A crane builder needs a starting resistor bank for each rotor phase of its slip-ring hoist motors. At standstill the whole resistance limits the current and raises the torque. Contactors in a separate cubicle then short it out in five equal steps as the motor gains speed, so six cable connections are needed. The cables all arrive at one side.

The bank stands upright indoors behind a guard, in dusty air, cooled only by natural draught. It is isolated elsewhere. Electricians clean it monthly and must be able to replace a failed section with hand tools. It bolts to two horizontal rails whose height can be adjusted. The yearly volume is 2,000 banks.

| Need | Target or limit |
|---|---|
| Cold resistance | 1.2 ohm within 10%, in five equal steps |
| Continuous current | 50 A, live metal at most 375 K above the room (standard limit for bare resistors) |
| Starting current | 150 A for 5 s, from hot |
| Insulation to frame | 660 V circuit; 2.5 kV test; at least 30 mm of surface path |
| Width, depth, height | at most 430 x 220 x 620 mm |
| Mass | at most 20 kg |
| Cable connections | M6 studs for lugs with a 6.4 mm hole, at least 9 mm of thread free for lug, washer and nut |
| Cable pull | 40 N at any connection, in any direction |
| Earthing | M6 stud for the same lugs on every separate part that bolts to the rails |
| Mounting | M12 bolts, 268 mm apart on each rail |

# The design

**Five steps in one draught**

At 50 A the bank turns 50² × 1.2 = 3,000 W into heat, 600 W in each step. So the winding needs a lot of bare surface and free air, and the rest of the bank has to live beside metal at about 400 °C.

I size the winding first. FeCrAl ribbon of 7.94 x 3 mm with rounded edges has 23 mm² of section. A step of 0.24 ohm then takes 3.9 m at 1.4 µohm·m. Round wire of the same section would be 5.4 mm thick and have 16% less surface. Wound flat at a pitch of 13 mm, the ribbon would leave 5 mm between turns; on edge it leaves 10 mm. I wind it on edge, 80 mm outside, with an inside radius of 32 mm, four ribbon widths.

One long winding with clamped taps would be some 85 turns, or 1,105 mm long, and the height limit is 620. So each step gets its own coil. Five upright coils in a row would take 400 of the 430 mm allowed and leave 30 mm for four air gaps, the frame and the cable connections. I lay them horizontally, one above another at a pitch of 94 mm, with 14 mm between them. The upper coils then stand in the warm air of the lower ones, and I accept that.

**Getting six connections to one side**

The coils join in a zigzag, with four links alternately left and right. That leaves three junctions on the right and three on the left. I could fold each step into two short coils, out and back, so that both its ends lie on the right, but that means ten coils and twenty welds instead of ten. Three lead-outs across the front are simpler. Each is a 6.35 mm steel rod, 1.6 A/mm² at 50 A, that ends under a cable plate on the right-hand column. The top one passes between the bolts of a right-hand link, 15 mm behind the link's web.

A lead pad and two M6 bolts clamp each end of a lead-out. The nuts there take only 2.5 Nm, which puts about 4 kN on the rod, because the 3 mm plates bridge it: 2,080 N a bolt × 10 / 62 = 335 MPa. Other M6 nuts take 5 Nm. Cable plates and pads are S355, which yields at 355 MPa; friction in the thread can use up that 6%. Three left-hand terminal plates bridge a rod too, in stainless that yields at about 260 MPa, so by this sum they bend. All these plates must grow to 5 mm (125 MPa), with M6 x 35 bolts, before release; then that joint has to be tested.

**Two columns that stay tight**

The elements thread on two M10 tie rods 294 mm apart. In each storey a steatite bushing carries the terminal plate on a spigot, a counter bushing sits over the plate, and the tongue of a support bar lies on top. A steel spacer makes up the height. The clamp force only squeezes the ceramic.

Stack nuts at 5 Nm give 5 / (0.2 × 0.010) = 2.5 kN. When rod and column are 150 K warmer, the rod outgrows the right-hand column's 232 mm of ceramic by 232 × 150 × 4e-6 = 0.14 mm. The rod's own stiffness is about 27 kN/mm, so nuts alone would lose all their load. A disc spring at each end of the column keeps an estimated 2.2 kN.

Inside each coil runs the support bar, a stainless 430 channel. Four grooved steatite saddles straddle its sides and hold the turns apart. I split each row of saddles in two because fired steatite strays by about 1%. In a single piece the end grooves, 104 mm from the middle, would be 1 mm out and use up the 1 mm of play beside the ribbon; in the half-length piece they are 0.5 mm out.

For insulation, the lowest bushing gives about 26 mm over its surface, from terminal plate to end washer. With earthed rods that would miss the 30 mm. So I insulate the rods from the end plates as well, with phenolic collars and washers that add 9.9 mm. Mica sleeves cover the rods inside the columns. The two end plates are now separate metal parts, and each gets its own earth stud.

**Making 2,000 a year**

- End plates (4,000) and links (8,000) are galvanised sheet, laser-cut and folded. Their holes stay clear of the bends.
- Support bars (10,000) come from a progressive die. Terminal plates, cable plates and lead pads are stamped too. The terminal plates are stainless, nickel plated at the bolted joint and bare at the ear for welding.
- Bushings and saddles are die-pressed, so they have no undercuts and all their fits are loose. The bushings are glazed; the saddles are not, so that the grooves keep their play.
- Collars and insulating washers are moulded phenolic with 1° of draft.
- Spacers are sawn tube, lead-outs bent rod, sleeves rolled mica paper. Red marker tags are stamped and painted.
- Studding, nuts, bolts, washers and disc springs are bought in standard sizes.

**Order of assembly**

The saddles go on a bar, the coil screws over them, and its cleaned tails are TIG welded to the two terminal plates in a jig. The rods are fixed in the lower end plate through their phenolic parts. End washers and sleeves follow, then five storeys, each dropped over the rods. The stack nuts are tightened, and the upper end plate is locked between its own nuts. Left links, lead-outs and their pads come next, and the right-hand connections last.

**Check against the brief**

- Resistance: met by calculation, 5 × 0.24 = 1.2 ohm in equal steps. Unrounded the sum is nearer 1.18 ohm, so the lower limit of 1.08 ohm leaves some 8% for the ribbon's own tolerance. Each element is measured after welding.
- Continuous current: to be tested. At 50 A each coil sheds 600 W from 786 cm², or 0.76 W/cm². The limit is 375 K above the room. At 55 A I reckon on a mean of 400 °C, already 380 K above a room at 20 °C, so my 55 A rating must come down to 50 A. There the top coil, the hottest, decides; if it fails, the 60 mm of unused height must go into wider gaps.
- Starting current: met by calculation. 150² × 1.2 × 5 = 135 kJ into 3.2 kg of ribbon adds about 85 K. That takes a coil from 400 to 485 °C, and FeCrAl bears over 1,200 °C.
- Insulation: surface path met, about 36 mm at the lowest bushings. The 2.5 kV test is still to be done. The phenolic stage, at 9.9 mm, is the thinner of the two.
- Size: met, 386 x 195 x 560 mm of the 430 x 220 x 620 allowed, the width taken over the cable plates.
- Mass: met, 17.2 kg of at most 20.
- Connections: met, all six on the right, with 10.6 to 13.4 mm of thread above the fixing nut, where 9 are needed. On the cable plates this holds for the rear stud, which takes the lug.
- Cable pull: met by calculation. Bending a cable plate or a terminal plate gives about 40 × 40 / 62 = 26 MPa, a tenth of the stainless plate's yield. Even if friction acts only at the spacer's bore, 7.9 mm from the axis, turning a cable plate takes 0.2 × 2,200 × 2 × 7.9 / 59 = 118 N.
- Earthing: met, one M6 stud on each end plate. The tie rods and support bars are insulated from the end plates and stay unearthed, so they may be touched only when the bank is isolated.
- Mounting: met, slots of 18 x 13 mm at 268 mm.
- Replacing a section: met with hand tools, but the upper end plate comes off and everything above the failed element is unstacked.
- Monthly cleaning: met without dismantling. Front and back are open, so dust can be blown out through the 14 mm between coils and, above and below the saddles, the 10 mm between turns.

Other trade-offs remain. The fixing nut must be held while a lug is tightened. The two spare 9 mm holes in each cable plate are blocked by the lead pad. Firing scatter can move the top of a column by 2.3 mm, and the upper stack nut has only 3.8 mm before it meets the nut that locks the end plate. The edges of end plates and bars are brushed by hand, as these parts are too long for our tumbler.

design.py (build123d, millimetres) builds the pieces and their assembly, and ends with product, the parts list, where each made piece names the folder of its shop programs. Its other words: bodies: what moves as one, the first standing still; joins: how the copies of a body hold; order: each copy with the way it comes from, and how far; yearly: how many are made in a year; spec: the ratings, loads, sizes and flows of such a product; tools: tool points with their payload.

FILE: design.py
"""Motor starting resistor bank: five edge-wound elements in series on two tie rods; 1.2 ohm, 55 A, insulated for 660 V.

It is an open frame: the crane gives it its guard, its isolator and its overload trip.
"""
from math import atan, cos, degrees, pi, radians

from build123d import *

# Sheet gauges and the radius of cut corners; a bend's inside radius is one thickness
THICK, THIN, CORNER = 1.9, 1.52, 2
EDGE_BREAK = 0.25  # end plates and support bars are too long for the tumbler: their cut edges are brushed off at the bench
PLATE = 3.04  # terminal plates, cable plates and lead pads, stiff enough to clamp a lead-out

# Frame
HEIGHT = 560
END_L, END_W, END_FLANGE = 340, 195, 30
SLOT_L, SLOT_W, SLOT_X, SLOT_EDGE = 18, 13, 134, 13  # for M12 mounting bolts
ROD_X, ROD_D, ROD_L = 147, 10, 545
COLLAR_D, COLLAR_H, DRAFT = 30, 7, 1
WEB_HOLE, COLLAR_STEP_D, COLLAR_STEP_H = 21, 20.4, 1.6  # the step centres the rod in the web
COLLAR_BORE, COLLAR_TUBE_D, COLLAR_TUBE_H, TUBE_HOLE = 10.4, 14, 8, 14.5  # 10 of creepage from web to rod
EARTH_X, EARTH_Y = 135, 55  # an M6 earth bolt in each end plate, beyond the coils' end

# Bought hardware: bore, outside or flats, height
WASHER_6, NUT_6 = (6.4, 12, 1.6), (6, 10, 5.2)
WASHER_10, NUT_10, JAM_NUT = (10.5, 24, 2), (10, 16, 8.4), (10, 16, 5)
END_WASHER, STACK_WASHER = (10.5, 30, 2.5), (17, 30, 3)
BOLT, BOLT_L, LONG_BOLT_L = (6, 10, 4), 25, 30
# Conical spring washers: bore, outside, fitted height, thickness
SPRING_6 = (6.4, 14, 1.8, 1.5)  # 2 high when free; M6 nuts take 5 Nm, but 2.5 Nm at a lead pad (4 kN on the lead-out)
SPRING_10 = (10.2, 23, 1.4, 1.25)  # 1.9 high when free; stack nuts take 5 Nm (2.5 kN cold, 2.2 hot), frame nuts 8 Nm

# Stacks
ELEMENTS, FIRST_LEVEL, STACK_PITCH = 5, 79, 94
BUSH_D, BUSH_H, BUSH_NECK_D, BUSH_NECK_H, BUSH_FACE_D = 46, 20, 37, 2.5, 33
BUSH_BORE, SPIGOT_D, SPIGOT_H, BUSH_CHAMFER = 16, 24.5, 6, 0.5
SPIGOT_HOLE, RECESS_D, RECESS_H = 25.5, 25.5, 4
CABLE_BUSH_D, CABLE_BUSH_H = 38, 4  # 11 of creepage from a cable plate to its spacer
CABLE_SPIGOT_D, CABLE_HOLE = 20, 21
SLEEVE_BORE, SLEEVE_D, SLEEVE_PLAY = 10.5, 14.5, 5  # stays clear of the end washers if all bushings fire 1% short
SPACER_D, SPACER_WALL = 23.812, 4  # 15/16 inch tube

# Element
TURNS, PITCH, COIL_R = 17, 13, 36
RIBBON_W, RIBBON_T, RIBBON_EDGE = 7.938, 3, 1  # 5/16 inch FeCrAl, 23 mm2, 0.24 ohm a coil
TAIL_ANGLE, TAIL_L = 55, 58  # each end leaves the last turn so much early and runs straight, to be welded clear of the saddles
BAR_W, TONGUE_W, TONGUE_END, TONGUE_CORNER = 40, 32, 16, 12  # a channel inside the coil
SADDLE_R, SADDLE_H, SADDLE_BACK, SADDLE_CORNER, GROOVES = 38, 48, 14, 3, 8
GROOVE_W, GROOVE_MOUTH_W, SADDLE_NOSE = 5, 6.5, 3
GROOVE_PLAY, BAR_PLAY, SADDLE_GAP = 0.5, 0.6, 1  # room for firing scatter, bow and the coil's springback
EAR_W, EAR_H, WELD_GAP = 14, 22, 0.08

# Connections
PAD, HOLE_PITCH = 40, 20
BOLT_HOLE, SPARE_HOLE = 6.6, 9  # M6 bolts on one diagonal, spare holes on the other
PAD_Y, CABLE_X, CABLE_BACK, PLATE_BACK, LINK_Y = -48, 196, 17, 10, -72
LEAD_D, LEAD_R, LEAD_GRIP = 6.35, 10, 18  # 1/4 inch steel, 32 mm2
LEAD_FRONT_Y, LEAD_KNEE_X, LEAD_KNEE_DROP, LEAD_BACK_Y = -78, -52, 37, -42
TAG_D, TAG_EYE_D, TAG_NECK, TAG_DROP = 13, 12, 8, 7
LEAD_LEVELS, TAG_LEVELS = (1, 3, 4), (0, 2, 4)  # counted from the bottom

LEVELS = [FIRST_LEVEL + k * STACK_PITCH for k in range(ELEMENTS)]  # undersides of the terminal plates
BAR_H = PLATE + BUSH_H + THICK
CORE_L, SADDLE_L = TURNS * PITCH, GROOVES * PITCH
COIL_ANGLE = 360 * TURNS - 2 * TAIL_ANGLE
COIL_L = PITCH * COIL_ANGLE / 360
HELIX_ANGLE = degrees(atan(PITCH / (2 * pi * COIL_R)))
EAR_X, EAR_Y = ROD_X - (COIL_L + RIBBON_T + PLATE) / 2 - WELD_GAP, round(COIL_R / cos(radians(TAIL_ANGLE)))  # from the rod
SPACER_L = STACK_PITCH - BAR_H - BUSH_H - 2 * STACK_WASHER[2]
SHORT_SPACER_L = SPACER_L + STACK_WASHER[2] - CABLE_BUSH_H - PLATE
STACK_FOOT, STACK_HEAD = LEVELS[0] - BUSH_H, LEVELS[-1] + BAR_H + BUSH_H
SLEEVE_L = STACK_HEAD - STACK_FOOT - SLEEVE_PLAY
LINK_H, LINK_DEPTH = STACK_PITCH + THIN, PAD_Y + PAD / 2 - LINK_Y
BOLT_HOLES = [(s * HOLE_PITCH / 2, -s * HOLE_PITCH / 2, BOLT_HOLE) for s in (-1, 1)]
PAD_HOLES = BOLT_HOLES + [(dx, -dy, SPARE_HOLE) for dx, dy, _ in BOLT_HOLES]
TAG_REACH = (PAD - HOLE_PITCH) / 2 + 1.5 * THIN
CLAMP_H = 2 * PLATE + LEAD_D
LEAD_DROP = BUSH_H + CLAMP_H
LEAD_PATH = [(-ROD_X, PAD_Y + LEAD_GRIP, 0), (-ROD_X, LEAD_FRONT_Y, 0), (LEAD_KNEE_X, LEAD_FRONT_Y, -LEAD_KNEE_DROP),
             (CABLE_X, LEAD_BACK_Y, -LEAD_DROP), (CABLE_X, LEAD_GRIP, -LEAD_DROP)]
ON_FLOOR = (Align.CENTER, Align.CENTER, Align.MIN)


def channel(width, depth, t):
    """U section across x: the web's outer face on z = 0, the flanges up."""
    with BuildSketch(Plane.YZ) as section:
        with Locations((0, depth)):
            RectangleRounded(width, 2 * depth, 2 * t)
            RectangleRounded(width - 2 * t, 2 * (depth - t), t, mode=Mode.SUBTRACT)
        Rectangle(width, depth, align=(Align.CENTER, Align.MIN), mode=Mode.INTERSECT)
    return section.sketch


def cut_edges(piece):
    """Both sides of every cut through a piece of the thick sheet."""
    across = piece.edges().filter_by(lambda edge: abs(edge.length - THICK) < 0.001)
    cuts = piece.faces().filter_by(lambda face: any(edge in across for edge in face.edges()))
    return cuts.edges() - across


def pad_holes(x, y, plane=Plane.XY, pattern=PAD_HOLES):
    """The holes of a bolted connection."""
    with BuildSketch(plane) as holes:
        for dx, dy, d in pattern:
            with Locations((x + dx, y + dy)):
                Circle(d / 2)
    return holes.sketch


def ring(bore, outside, height):
    with BuildPart() as piece:
        Cylinder(outside / 2, height, align=ON_FLOOR)
        Hole(bore / 2)
    return piece.part


def make_end_plate():
    with BuildPart() as plate:
        extrude(channel(END_W, END_FLANGE, THICK), END_L / 2, both=True)
        fillet(plate.edges().filter_by(Axis.Y).group_by(Axis.Z)[-1], CORNER)
        with BuildSketch(Plane.XZ):
            with Locations(*[(x, END_FLANGE - SLOT_EDGE) for x in (-SLOT_X, SLOT_X)]):
                SlotOverall(SLOT_L, SLOT_W)
        extrude(amount=END_W, both=True, mode=Mode.SUBTRACT)
        chamfer(cut_edges(plate), EDGE_BREAK)
        with Locations((EARTH_X, EARTH_Y)):
            Hole(BOLT_HOLE / 2)
        with Locations((-ROD_X, 0), (ROD_X, 0)):
            Hole(WEB_HOLE / 2)
    return plate.part


def make_insulating_collar():
    """Phenolic disc on a web at z = 0: its step lies in the web's hole, and its tube lines the washer beyond."""
    with BuildPart() as collar:
        for d, height in ((COLLAR_D, COLLAR_H), (COLLAR_STEP_D, -COLLAR_STEP_H), (COLLAR_TUBE_D, -COLLAR_TUBE_H)):
            with BuildSketch():
                Circle(d / 2)
            extrude(amount=height, taper=DRAFT)
        with BuildSketch(Plane.XY.offset(COLLAR_H)):
            Circle(COLLAR_BORE / 2)
        extrude(amount=-COLLAR_H - COLLAR_TUBE_H, taper=-DRAFT, mode=Mode.SUBTRACT)
    return collar.part


def make_insulating_washer():
    """Solid phenolic ring: a frame nut at 8 Nm puts 14 MPa on it."""
    with BuildPart() as washer:
        with BuildSketch():
            Circle(COLLAR_D / 2)
        extrude(amount=COLLAR_H, taper=DRAFT)
        with BuildSketch(Plane.XY.offset(COLLAR_H)):
            Circle(TUBE_HOLE / 2)
        extrude(amount=-COLLAR_H, taper=-DRAFT, mode=Mode.SUBTRACT)
    return washer.part


def make_rod_sleeve():
    return ring(SLEEVE_BORE, SLEEVE_D, SLEEVE_L)


def make_spacer(length=SPACER_L):
    return ring(SPACER_D - 2 * SPACER_WALL, SPACER_D, length)


def make_short_spacer():
    """Under a cable plate and its bush."""
    return make_spacer(SHORT_SPACER_L)


def make_cable_bush():
    """Carries a cable plate at z = 0; its spigot passes through the plate into the bushing above."""
    with BuildPart() as bush:
        with BuildSketch():
            Circle(CABLE_BUSH_D / 2)
        extrude(amount=-CABLE_BUSH_H)
        Cylinder(CABLE_SPIGOT_D / 2, SPIGOT_H, align=ON_FLOOR)
        Hole(BUSH_BORE / 2)
        chamfer(bush.edges().group_by(Axis.Z)[0], BUSH_CHAMFER)
    return bush.part


def make_bushing(spigot=True):
    """Ceramic bead with its neck on a terminal plate at z = 0."""
    with BuildPart() as bushing:
        with BuildSketch(Plane.XZ):
            with BuildLine():
                neck, face = (BUSH_NECK_D / 2, BUSH_NECK_H), (BUSH_FACE_D / 2, BUSH_H)
                Polyline(face, (0, BUSH_H), (0, 0), (BUSH_NECK_D / 2, 0), neck)
                ThreePointArc(neck, (BUSH_D / 2, BUSH_H / 2), face)
            make_face()
        revolve(axis=Axis.Z)
        with BuildSketch():
            Circle((SPIGOT_D if spigot else RECESS_D) / 2)
        extrude(amount=-SPIGOT_H if spigot else RECESS_H, mode=Mode.ADD if spigot else Mode.SUBTRACT)
        if spigot:
            with Locations((0, 0, BUSH_H)):
                Hole(CABLE_HOLE / 2, RECESS_H)
        Hole(BUSH_BORE / 2)
        chamfer(bushing.edges().group_by(Axis.Z)[0], BUSH_CHAMFER)
    return bushing.part


def make_counter_bushing():
    return make_bushing(spigot=False)


def make_support_bar():
    """Stainless, as it runs at over 300 C; the play of its holes on the sleeves takes its growth."""
    with BuildPart() as bar:
        extrude(channel(BAR_W, BAR_H, THICK), CORE_L / 2, both=True)
        chamfer(cut_edges(bar), EDGE_BREAK)
        with BuildPart() as tongues:
            with BuildSketch():
                RectangleRounded(2 * (ROD_X + TONGUE_END), TONGUE_W, TONGUE_CORNER)
            extrude(amount=THICK)
            chamfer(cut_edges(tongues), EDGE_BREAK)
        with Locations((-ROD_X, 0), (ROD_X, 0)):
            Hole(BUSH_BORE / 2)
    return bar.part


def groove():
    """A ring about x that clears one turn of the ribbon."""
    with BuildPart() as cutter:
        with BuildSketch():
            with Locations((0, COIL_R - RIBBON_W / 2 - GROOVE_PLAY)):
                Polygon((-GROOVE_W / 2, 0), (GROOVE_W / 2, 0), (GROOVE_MOUTH_W / 2, RIBBON_W), (-GROOVE_MOUTH_W / 2, RIBBON_W), align=None)
        revolve(axis=Axis.X)
    return cutter.part


def make_saddle():
    """Half of one row, about the coil's axis x: half a tooth at one end, and a nose that makes a whole one at the other."""
    skew = Rot(0, -HELIX_ANGLE, 0)
    with BuildPart() as saddle:
        with BuildSketch(Plane.YZ) as section:
            Circle(SADDLE_R)
            with Locations((-SADDLE_BACK, 0)):
                Rectangle(SADDLE_R, SADDLE_H, align=(Align.MAX, Align.CENTER), mode=Mode.INTERSECT)
            fillet(section.vertices(), SADDLE_CORNER)
            RectangleRounded(BAR_W + BAR_PLAY, BAR_H + 2 * BAR_PLAY, BAR_PLAY, mode=Mode.SUBTRACT)  # straddles the bar's flange
        extrude(amount=SADDLE_L, both=True)
        for x, keep in (((SADDLE_GAP - SADDLE_L) / 2, Keep.TOP), (SADDLE_L / 2 + SADDLE_NOSE, Keep.BOTTOM)):
            split(bisect_by=Plane(Pos(x, 0, 0) * skew * Plane.YZ.location), keep=keep)
        with Locations(*[at * skew for at in GridLocations(PITCH, 0, GROOVES, 1)]):
            add(groove(), mode=Mode.SUBTRACT)
    return saddle.part


def make_coil():
    with BuildPart() as coil:
        with BuildLine() as path:
            Helix(PITCH, COIL_L, COIL_R)
        with BuildSketch(Plane(path.line @ 0, x_dir=(1, 0, 0), z_dir=path.line % 0)):
            RectangleRounded(RIBBON_W, RIBBON_T, RIBBON_EDGE)
        sweep(is_frenet=True)
        for end in coil.faces().filter_by(GeomType.PLANE):
            way = end.normal_at()
            extrude(end, TAIL_L, dir=(way.X, way.Y, 0))
    return coil.part


def terminal_outline(side):
    front, back = PAD_Y - PAD / 2, EAR_Y + EAR_W / 2
    return [(side * x, y) for x, y in [(-PAD / 2, back), (-PAD / 2, front), (PAD / 2, front), (PAD / 2, PLATE_BACK), (EAR_W - PAD / 2, back)]]


def make_terminal_plate(side):
    """Sits on a bushing's spigot, with its bolt pad in front and the ear for the coil's tail behind; side: 1 right, -1 left."""
    with BuildPart() as plate:
        with BuildSketch() as flat:
            Polygon(*terminal_outline(side)[::side], align=None)
            fillet(flat.vertices().group_by(Axis.Y)[0], CORNER)
            Circle(SPIGOT_HOLE / 2, mode=Mode.SUBTRACT)
            add(pad_holes(0, PAD_Y), mode=Mode.SUBTRACT)
        extrude(amount=PLATE)
        with BuildSketch(Plane.XZ.offset(-EAR_Y)):
            with BuildLine():
                FilletPolyline((-side * PAD / 2, PLATE / 2), (-side * EAR_X, PLATE / 2), (-side * EAR_X, EAR_H), radius=1.5 * PLATE)
            trace(line_width=PLATE)
        extrude(amount=EAR_W / 2, both=True)
    return plate.part


def make_right_terminal_plate():
    return make_terminal_plate(1)


def make_left_terminal_plate():
    return make_terminal_plate(-1)


def make_link():
    """Joins two neighbouring coils; each flange is bolted under a terminal plate."""
    with BuildPart() as link:
        extrude(channel(LINK_H, LINK_DEPTH, THIN), PAD / 2, both=True)
        fillet(link.edges().filter_by(Axis.Y).group_by(Axis.Z)[-1], CORNER)
        extrude(pad_holes(0, LINK_DEPTH - PAD / 2, Plane.XZ), LINK_H, both=True, mode=Mode.SUBTRACT)
    return link.part


def make_cable_plate():
    tip = CABLE_X - ROD_X + PAD / 2
    with BuildPart() as plate:
        with BuildSketch():
            with Locations(((tip - CABLE_BACK) / 2, 0)):
                RectangleRounded(tip + CABLE_BACK, PAD, CORNER)
            Circle(CABLE_HOLE / 2, mode=Mode.SUBTRACT)
            add(pad_holes(CABLE_X - ROD_X, 0), mode=Mode.SUBTRACT)
        extrude(amount=PLATE)
    return plate.part


def make_lead_pad():
    """Two bolts draw it on to the end of a lead-out, which lies between them on a terminal or cable plate."""
    with BuildPart() as plate:
        with BuildSketch():
            RectangleRounded(PAD, PAD, CORNER)
            add(pad_holes(0, 0, pattern=BOLT_HOLES), mode=Mode.SUBTRACT)
        extrude(amount=PLATE)
    return plate.part


def make_lead_out():
    """Brings a left-hand connection across the front to its cable plate; it passes between the bolts of the right-hand link."""
    with BuildPart() as lead:
        with BuildLine() as path:
            FilletPolyline(*LEAD_PATH, radius=LEAD_R)
        with BuildSketch(Plane(LEAD_PATH[0], z_dir=(0, -1, 0))):
            Circle(LEAD_D / 2)
        sweep(path=path.line)
    return lead.part


def make_marker_tag():
    """An eye under a bolt's head, out of the current's way, and a disc beside the plate's edge."""
    with BuildPart() as tag:
        with BuildSketch(Plane.YZ):
            with BuildLine():
                FilletPolyline((0, THIN / 2), (-TAG_REACH, THIN / 2), (-TAG_REACH, -TAG_DROP), radius=1.5 * THIN)
            trace(line_width=THIN)
        extrude(amount=TAG_NECK / 2, both=True)
        Cylinder(TAG_EYE_D / 2, THIN, align=ON_FLOOR)
        Hole(BOLT_HOLE / 2)
        with BuildSketch(Plane.XZ.offset(TAG_REACH)):
            with Locations((0, -TAG_DROP)):
                Circle(TAG_D / 2)
            Rectangle(TAG_D, 2 * THIN, mode=Mode.SUBTRACT)
        extrude(amount=THIN / 2, both=True)
    return tag.part


def make_spring_washer(bore, outside, height, t):
    """Conical spring, drawn as its nut presses it."""
    inner, outer = bore / 2, outside / 2
    with BuildPart() as washer:
        with BuildSketch(Plane.XZ):
            Polygon((inner, height - t), (outer - t, 0), (outer, 0), (outer, t), (inner + t, height), (inner, height), align=None)
        revolve(axis=Axis.Z)
    return washer.part


def hexagon(flats, height):
    with BuildPart() as blank:
        Cylinder(flats / 3 ** 0.5, height, align=ON_FLOOR)
        chamfer(blank.edges().filter_by(GeomType.CIRCLE), flats * 0.07)
        with BuildSketch():
            RegularPolygon(flats / 2, 6, major_radius=False)
        extrude(amount=height, mode=Mode.INTERSECT)
    return blank.part


def make_nut(d, flats, height):
    with BuildPart() as nut:
        add(hexagon(flats, height))
        Hole(d / 2)
    return nut.part


def make_bolt(d, flats, head, length):
    with BuildPart() as bolt:
        add(hexagon(flats, head))
        Cylinder(d / 2, length, align=(Align.CENTER, Align.CENTER, Align.MAX))
        chamfer(bolt.edges().sort_by(Axis.Z)[0], d / 10)
    return bolt.part


def make_tie_rod():
    with BuildPart() as rod:
        Cylinder(ROD_D / 2, ROD_L, align=(Align.CENTER, Align.CENTER, Align.MAX))
        chamfer(rod.edges().sort_by(Axis.Z)[0], 0.6)
    return rod.part


# Places. Pairs go left, then right; levels go upward.
FLIP = Rot(180, 0, 0)
RODS = [Pos(-ROD_X, 0, 0), Pos(ROD_X, 0, 0)]
WEBS = [Pos(0, 0, END_FLANGE) * Rot(0, 180, 0), Pos(0, 0, HEIGHT - END_FLANGE)]  # +z points out of the bank
INSIDE = [rod * web * FLIP for web in WEBS for rod in RODS]
OUTSIDE = [rod * web * Pos(0, 0, THICK) for web in WEBS for rod in RODS]
STACK_ENDS = [rod * end for end in (Pos(0, 0, STACK_FOOT) * FLIP, Pos(0, 0, STACK_HEAD)) for rod in RODS]
SEATS = [rod * Pos(0, 0, z) for z in LEVELS for rod in RODS]
CABLE_SEATS = [2 * k + 1 for k in LEAD_LEVELS]
PLAIN_SEATS = [i for i in range(2, len(SEATS)) if i not in CABLE_SEATS]
AXES = [Pos(0, 0, z + BAR_H / 2) for z in LEVELS]
ROWS = (Pos(-(SADDLE_L + PITCH) / 2, 0, 0), Pos(SADDLE_L / 2, 0, 0) * FLIP)  # in front the noses flank the middle turn; behind they point outward
SADDLES = [half * row for row in ROWS for half in (Pos(), Rot(0, 180, 0))]
LINKS = [Location((ROD_X if k % 2 else -ROD_X, LINK_Y, z - THIN + LINK_H / 2), (-90, 0, 0)) for k, z in enumerate(LEVELS[:-1])]
LEAD_PADS = [Pos(-ROD_X, PAD_Y, LEVELS[k] + PLATE + LEAD_D) for k in LEAD_LEVELS] + [Pos(CABLE_X, 0, LEVELS[k] - LEAD_DROP) for k in LEAD_LEVELS]

# Bolted connections, left, right and on the cable plates: middle of the underside, height, link under it, and how its tag lies
PADS = [(Pos(-ROD_X, PAD_Y, z), CLAMP_H if k in LEAD_LEVELS else PLATE, k < ELEMENTS - 1, None) for k, z in enumerate(LEVELS)] + \
       [(Pos(ROD_X, PAD_Y, z), PLATE, k > 0, Pos(0, 0, -THIN) * Rot(0, 0, 90) if k in TAG_LEVELS else None) for k, z in enumerate(LEVELS)] + \
       [(at, CLAMP_H, False, Rot(0, 180, 0)) for at in LEAD_PADS[len(LEAD_LEVELS):]]
EARTHS = [web * Pos(EARTH_X, EARTH_Y) for web in WEBS]
# Each nut fixes its bolt as a stud and stays shut: taps and earths have over 10 of thread above it, for a cable's lug and its own nut
NUT_SEATS, HEAD_WASHERS, TAGS, BOLTS = [], [], [], {PLATE: [], CLAMP_H: []}
for pad, height, linked, tag in PADS:
    for dx, dy, _ in BOLT_HOLES:
        NUT_SEATS.append(pad * Pos(dx, dy, height))
        head = pad * Pos(dx, dy, -THIN * linked)
        if tag is not None and dx > 0:
            TAGS.append(head * tag)
            head *= Pos(0, 0, -THIN)
        elif linked:
            head *= Pos(0, 0, -WASHER_6[2])
            HEAD_WASHERS.append(head)
        BOLTS[height].append(head * FLIP)
NUT_SEATS += [at * Pos(0, 0, THICK) for at in EARTHS]

if __name__ == "__main__":
    end_plate, tie_rod, sleeve = make_end_plate(), make_tie_rod(), make_rod_sleeve()
    collar, insulating_washer, spacer, short_spacer = make_insulating_collar(), make_insulating_washer(), make_spacer(), make_short_spacer()
    bushing, counter_bushing, cable_bush = make_bushing(), make_counter_bushing(), make_cable_bush()
    bar, saddle, coil = make_support_bar(), make_saddle(), make_coil()
    left_plate, right_plate, cable_plate = make_left_terminal_plate(), make_right_terminal_plate(), make_cable_plate()
    link, lead_out, lead_pad, marker_tag = make_link(), make_lead_out(), make_lead_pad(), make_marker_tag()
    rod_nut, jam_nut, rod_washer, rod_spring = make_nut(*NUT_10), make_nut(*JAM_NUT), ring(*WASHER_10), make_spring_washer(*SPRING_10)
    nut, washer, spring = make_nut(*NUT_6), ring(*WASHER_6), make_spring_washer(*SPRING_6)
    end_washer, stack_washer = ring(*END_WASHER), ring(*STACK_WASHER)
    bolt, long_bolt = make_bolt(*BOLT, BOLT_L), make_bolt(*BOLT, LONG_BOLT_L)
    wound = Plane((-COIL_L / 2, 0, 0), x_dir=(0, 1, 0), z_dir=(1, 0, 0)).location * Rot(0, 0, TAIL_ANGLE)
    on_collar, on_tongue, under_bushing = Pos(0, 0, COLLAR_H + WASHER_10[2]), Pos(0, 0, BAR_H + STACK_WASHER[2]), Pos(0, 0, -BUSH_H)
    sprung = [at * on_collar for at in OUTSIDE] + [at * Pos(0, 0, END_WASHER[2]) for at in STACK_ENDS]

    assembly = Compound(children=[
        *[at * end_plate for at in WEBS],  # End plate
        *[at * FLIP * bolt for at in EARTHS],  # Earth stud
        *[at * Pos(0, 0, (HEIGHT + ROD_L) / 2) * tie_rod for at in RODS],  # Tie rod
        *[at * collar for at in INSIDE],  # Insulating collar
        *[at * insulating_washer for at in OUTSIDE],  # Insulating washer
        *[at * Pos(0, 0, COLLAR_H) * rod_washer for at in OUTSIDE + INSIDE],  # Rod washer
        *[at * rod_spring for at in sprung],  # Rod spring washer
        *[at * Pos(0, 0, SPRING_10[2]) * rod_nut for at in sprung],  # Rod nut
        *[at * on_collar * jam_nut for at in INSIDE],  # Jam nut
        *[at * end_washer for at in STACK_ENDS],  # End washer
        *[at * Pos(0, 0, STACK_FOOT) * sleeve for at in RODS],  # Rod sleeve
        *[at * FLIP * bushing for at in SEATS],  # Bushing
        *[at * Pos(0, 0, PLATE) * counter_bushing for at in SEATS],  # Counter bushing
        *[at * Pos(0, 0, BAR_H) * counter_bushing for at in SEATS[-2:]],  # Counter bushing
        *[at * Pos(0, 0, BAR_H) * stack_washer for at in SEATS[:-2]],  # Stack washer
        *[SEATS[i] * under_bushing * FLIP * stack_washer for i in PLAIN_SEATS],  # Stack washer
        *[SEATS[i - 2] * on_tongue * spacer for i in PLAIN_SEATS],  # Spacer
        *[SEATS[i - 2] * on_tongue * short_spacer for i in CABLE_SEATS],  # Short spacer
        *[SEATS[i] * under_bushing * Pos(0, 0, -PLATE) * cable_bush for i in CABLE_SEATS],  # Cable bush
        *[SEATS[i] * under_bushing * Pos(0, 0, -PLATE) * cable_plate for i in CABLE_SEATS],  # Cable plate
        *[at * Pos(0, 0, BAR_H / 2) * FLIP * bar for at in AXES],  # Support bar
        *[at * row * saddle for at in AXES for row in SADDLES],  # Saddle
        *[at * wound * coil for at in AXES],  # Coil
        *[at * left_plate for at in SEATS[::2]],  # Left terminal plate
        *[at * right_plate for at in SEATS[1::2]],  # Right terminal plate
        *[at * link for at in LINKS],  # Link
        *[Pos(0, 0, LEVELS[k] + PLATE + LEAD_D / 2) * lead_out for k in LEAD_LEVELS],  # Lead-out
        *[at * lead_pad for at in LEAD_PADS],  # Lead pad
        *[at * marker_tag for at in TAGS],  # Marker tag
        *[at * bolt for at in BOLTS[PLATE]],  # Terminal bolt
        *[at * long_bolt for at in BOLTS[CLAMP_H]],  # Clamp bolt
        *[at * washer for at in HEAD_WASHERS],  # Terminal washer
        *[at * spring for at in NUT_SEATS],  # Terminal spring washer
        *[at * Pos(0, 0, SPRING_6[2]) * nut for at in NUT_SEATS],  # Terminal nut
    ])


def made(name, material, finish, **more):
    return {name: {"folder": name.lower().replace(" ", "_").replace("-", "_"), "material": material, "finish": finish, **more}}


def put(name, numbers, way=None, travel=0):
    """One step of the order."""
    return {"put": [f"{name}-{n}" for n in numbers], **({"from": way, "travel": travel} if way else {})}


def reach_in(name, numbers, side, rise):
    """In from the left or right, then along the bolt."""
    return {**put(name, numbers), "path": [[0, 0, rise], [100 * side, 0, 0]]}


def element(n):
    """The coil is screwed on to its saddles; its tails are cleaned of oxide and TIG welded to the ears in a jig."""
    saddles = range(4 * n - 3, 4 * n + 1)
    return {"group": f"element {n}", "steps": [
        put("Support bar", [n]), put("Saddle", saddles[:2], FRONT, 30), put("Saddle", saddles[2:], BACK, 30),
        {**put("Coil", [n], RIGHT, 23 * PITCH), "lead": PITCH, "at": list(AXES[n - 1].position)},
        put("Left terminal plate", [n], LEFT, 60), put("Right terminal plate", [n], RIGHT, 60),
        # These lie loose between plate and tongue, and the fitter holds them until the rods pass through
        put("Counter bushing", [2 * n - 1], LEFT, 60), put("Counter bushing", [2 * n], RIGHT, 60)]}


def storey(n):
    """One element, with what lies under and over it on the rods."""
    seats = [2 * n - 2, 2 * n - 1]
    pair = [i + 1 for i in seats]
    plain, cable = ([kind.index(i) + 1 for i in seats if i in kind] for kind in (PLAIN_SEATS, CABLE_SEATS))
    under = [("Spacer", plain), ("Stack washer", [len(SEATS) - 2 + i for i in plain]),
             ("Short spacer", cable), ("Cable bush", cable), ("Cable plate", cable), ("Bushing", pair)]
    over = ("Stack washer", pair) if n < ELEMENTS else ("Counter bushing", [i + 2 for i in pair])
    travel = HEIGHT - LEVELS[n - 1] + STACK_PITCH
    return [*[put(*what, UP, travel) for what in under if what[1]], element(n),
            {"put": [f"@element {n}"], "from": UP, "travel": travel}, put(*over, UP, travel)]


def rod_with_nuts(n):
    return [{"group": f"rod {n}", "steps": [put("Tie rod", [n]), put("Rod nut", [4 + n], DOWN, 60), put("Jam nut", [n], DOWN, 50)]},
            {"put": [f"@rod {n}"], "from": UP, "travel": 50}]


def end_plate_with_stud(n, inward):
    return {"group": f"end {n}", "steps": [put("End plate", [n]), put("Earth stud", [n], inward, 30),
                                           *[put(name, [2 * len(PADS) + n], [-v for v in inward], 30) for name in NUT_SET]]}


def plate_fixing(numbers, way):
    return [put(name, numbers, way, 30) for name in ("Insulating washer", "Rod washer", "Rod spring washer", "Rod nut")]


UP, DOWN, LEFT, RIGHT, FRONT, BACK = [0, 0, 1], [0, 0, -1], [-1, 0, 0], [1, 0, 0], [0, -1, 0], [0, 1, 0]
NUT_SET = ("Terminal spring washer", "Terminal nut")
# The fitter's order: frame foot, five storeys, frame head, then the connections, left before right
ORDER = [
    end_plate_with_stud(1, UP), {"put": ["@end 1"]}, put("Insulating collar", [1, 2], UP, 20), put("Rod washer", [5, 6], UP, 20),
    *rod_with_nuts(1), *rod_with_nuts(2), *plate_fixing([1, 2], DOWN),
    put("Rod spring washer", [5, 6], UP, HEIGHT), put("End washer", [1, 2], UP, HEIGHT), put("Rod sleeve", [1, 2], UP, HEIGHT),
    *[step for n in range(1, ELEMENTS + 1) for step in storey(n)],
    put("End washer", [3, 4], UP, 60), put("Rod spring washer", [7, 8], UP, 60), put("Rod nut", [7, 8], UP, 60),
    put("Jam nut", [3, 4], UP, 50), put("Rod washer", [7, 8], UP, 40), put("Insulating collar", [3, 4], UP, 40),
    end_plate_with_stud(2, DOWN), {"put": ["@end 2"], "from": UP, "travel": 40}, *plate_fixing([3, 4], UP),
    put("Link", [1, 3], FRONT, 60), put("Lead-out", [1, 2, 3], FRONT, 130), put("Lead pad", [1, 2, 3], LEFT, 60),
    reach_in("Terminal washer", range(1, 9), -1, -5),
    reach_in("Terminal bolt", range(1, 5), -1, -BOLT_L - 1), reach_in("Clamp bolt", range(1, 7), -1, -LONG_BOLT_L - 1),
    *[reach_in(name, range(1, 11), -1, 25) for name in NUT_SET],
    put("Link", [2, 4], FRONT, 60), put("Lead pad", [4, 5, 6], RIGHT, 60),
    reach_in("Terminal washer", range(9, 15), 1, -5), put("Marker tag", [1, 2, 3], RIGHT, 60), reach_in("Marker tag", [4, 5, 6], 1, -20),
    reach_in("Terminal bolt", (5, 6), 1, -BOLT_L - 15), reach_in("Terminal bolt", range(7, 15), 1, -2 * BOLT_L - 5),
    reach_in("Clamp bolt", range(7, 13), 1, -LONG_BOLT_L - 1),
    *[reach_in(name, range(11, 27), 1, 25) for name in NUT_SET],
]
GALVANISED, STAINLESS = ("galvanised steel DX51D", "zinc steel"), "stainless steel 430"
# Fasteners are ordered to ISO 4042 with 8 um of zinc and a yellow-dyed Cr(III) passivation; spring washers are plated mechanically
YELLOW = "#c4b05e zinc steel, yellow trivalent passivation"
PHENOLIC, CERAMIC = ("bakelite", "#b46e1e plastic"), ("ceramic steatite", "#deded6 porcelain")
MILD_STEEL, CLAMP_STEEL = ("mild steel S235", "zinc steel"), ("structural steel S355", "zinc steel")
product = {
    "name": "Motor starting resistor bank",
    "yearly": 2000,
    "pieces": {
        **made("End plate", *GALVANISED), **made("Link", *GALVANISED), **made("Support bar", STAINLESS, "stainless steel"),
        **made("Cable plate", *CLAMP_STEEL), **made("Lead pad", *CLAMP_STEEL), **made("Lead-out", *MILD_STEEL),
        **made("Spacer", *MILD_STEEL), **made("Short spacer", *MILD_STEEL),
        **made("Insulating collar", *PHENOLIC), **made("Insulating washer", *PHENOLIC),
        **made("Rod sleeve", "insulation winding", "#b8a888 plastic"),
        **made("Bushing", *CERAMIC), **made("Counter bushing", *CERAMIC), **made("Saddle", *CERAMIC),
        **made("Cable bush", "ceramic steatite", "#5a5248 porcelain"), **made("Coil", "kanthal FeCrAl", "#302624 oxide"),
        **made("Left terminal plate", STAINLESS, "nickel"), **made("Right terminal plate", STAINLESS, "nickel"),
        **made("Marker tag", "galvanised steel DX51D", "#c81e28 paint"),
        "Tie rod": {"bought": f"ROD M{ROD_D}x{ROD_L}", "finish": "zinc steel"},
        "Rod nut": {"bought": "ISO4032 M10", "finish": YELLOW},
        "Jam nut": {"bought": "ISO4035 M10", "finish": YELLOW},
        "Rod washer": {"bought": "BS 4320 form C washer 10", "material": "steel", "finish": "zinc steel"},
        "Rod spring washer": {"bought": "DIN 2093 disc spring 23 x 10.2 x 1.25", "material": "spring steel", "finish": YELLOW},
        "End washer": {"bought": "ISO 7093 large washer 10", "material": "steel", "finish": "zinc steel"},
        "Stack washer": {"bought": "ISO7089 M16", "finish": YELLOW},
        "Earth stud": {"bought": f"ISO4017 M6x{BOLT_L}", "finish": YELLOW},
        "Terminal bolt": {"bought": f"ISO4017 M6x{BOLT_L}", "finish": YELLOW},
        "Clamp bolt": {"bought": f"ISO4017 M6x{LONG_BOLT_L}", "finish": YELLOW},
        "Terminal washer": {"bought": "ISO7089 M6", "finish": YELLOW},
        "Terminal spring washer": {"bought": "DIN 6796 conical spring washer 6", "material": "spring steel", "finish": YELLOW},
        "Terminal nut": {"bought": "ISO4032 M6", "finish": YELLOW},
    },
    "bodies": {"frame": ["End plate-1"]},
    "joins": [[f"Coil-{n}", f"{side} terminal plate-{n}", "weld"] for n in range(1, ELEMENTS + 1) for side in ("Left", "Right")],
    "order": ORDER,
    "spec": {
        "volts": 660, "bil_kv": 6,  # the insulation's rating; the bank itself drops 66 V
        "amps": 55, "hz": 50, "ka": 1, "watts": 3600, "watts_lost": 3600, "cooling": "AN", "ip": 0,
        "hot": {f"Coil-{n}": 400 for n in range(1, ELEMENTS + 1)},  # the mean at 55 A: the upper coils run hotter than the lower
        "size": [END_L / 2 + CABLE_X + PAD / 2, END_W, HEIGHT], "grams": 17200,
        "mates": [*[[f"Clamp bolt-{n}", "stud M6"] for n in (7, 9, 11)], *[[f"Terminal bolt-{n}", "stud M6"] for n in (6, 10, 14)],
                  *[[f"Earth stud-{n}", "stud M6"] for n in (1, 2)], *[[f"End plate-{n}", f"holes {2 * SLOT_X}"] for n in (1, 2)]],
        "swap": {"pull": FRONT, "grip": "End plate-2", "release": "cable lugs and mounting bolts", "live": False, "tools": True},
        "loads": [{"on": "Cable plate-3", "newtons": 45, "way": DOWN, "at": [CABLE_X + HOLE_PITCH / 2, 0, LEVELS[-1] - BUSH_H]},  # a cable's pull
                  {"on": "Right terminal plate-1", "newtons": 45, "way": DOWN, "at": [ROD_X, PAD_Y - HOLE_PITCH / 2, LEVELS[0] + PLATE]}],
    },
}
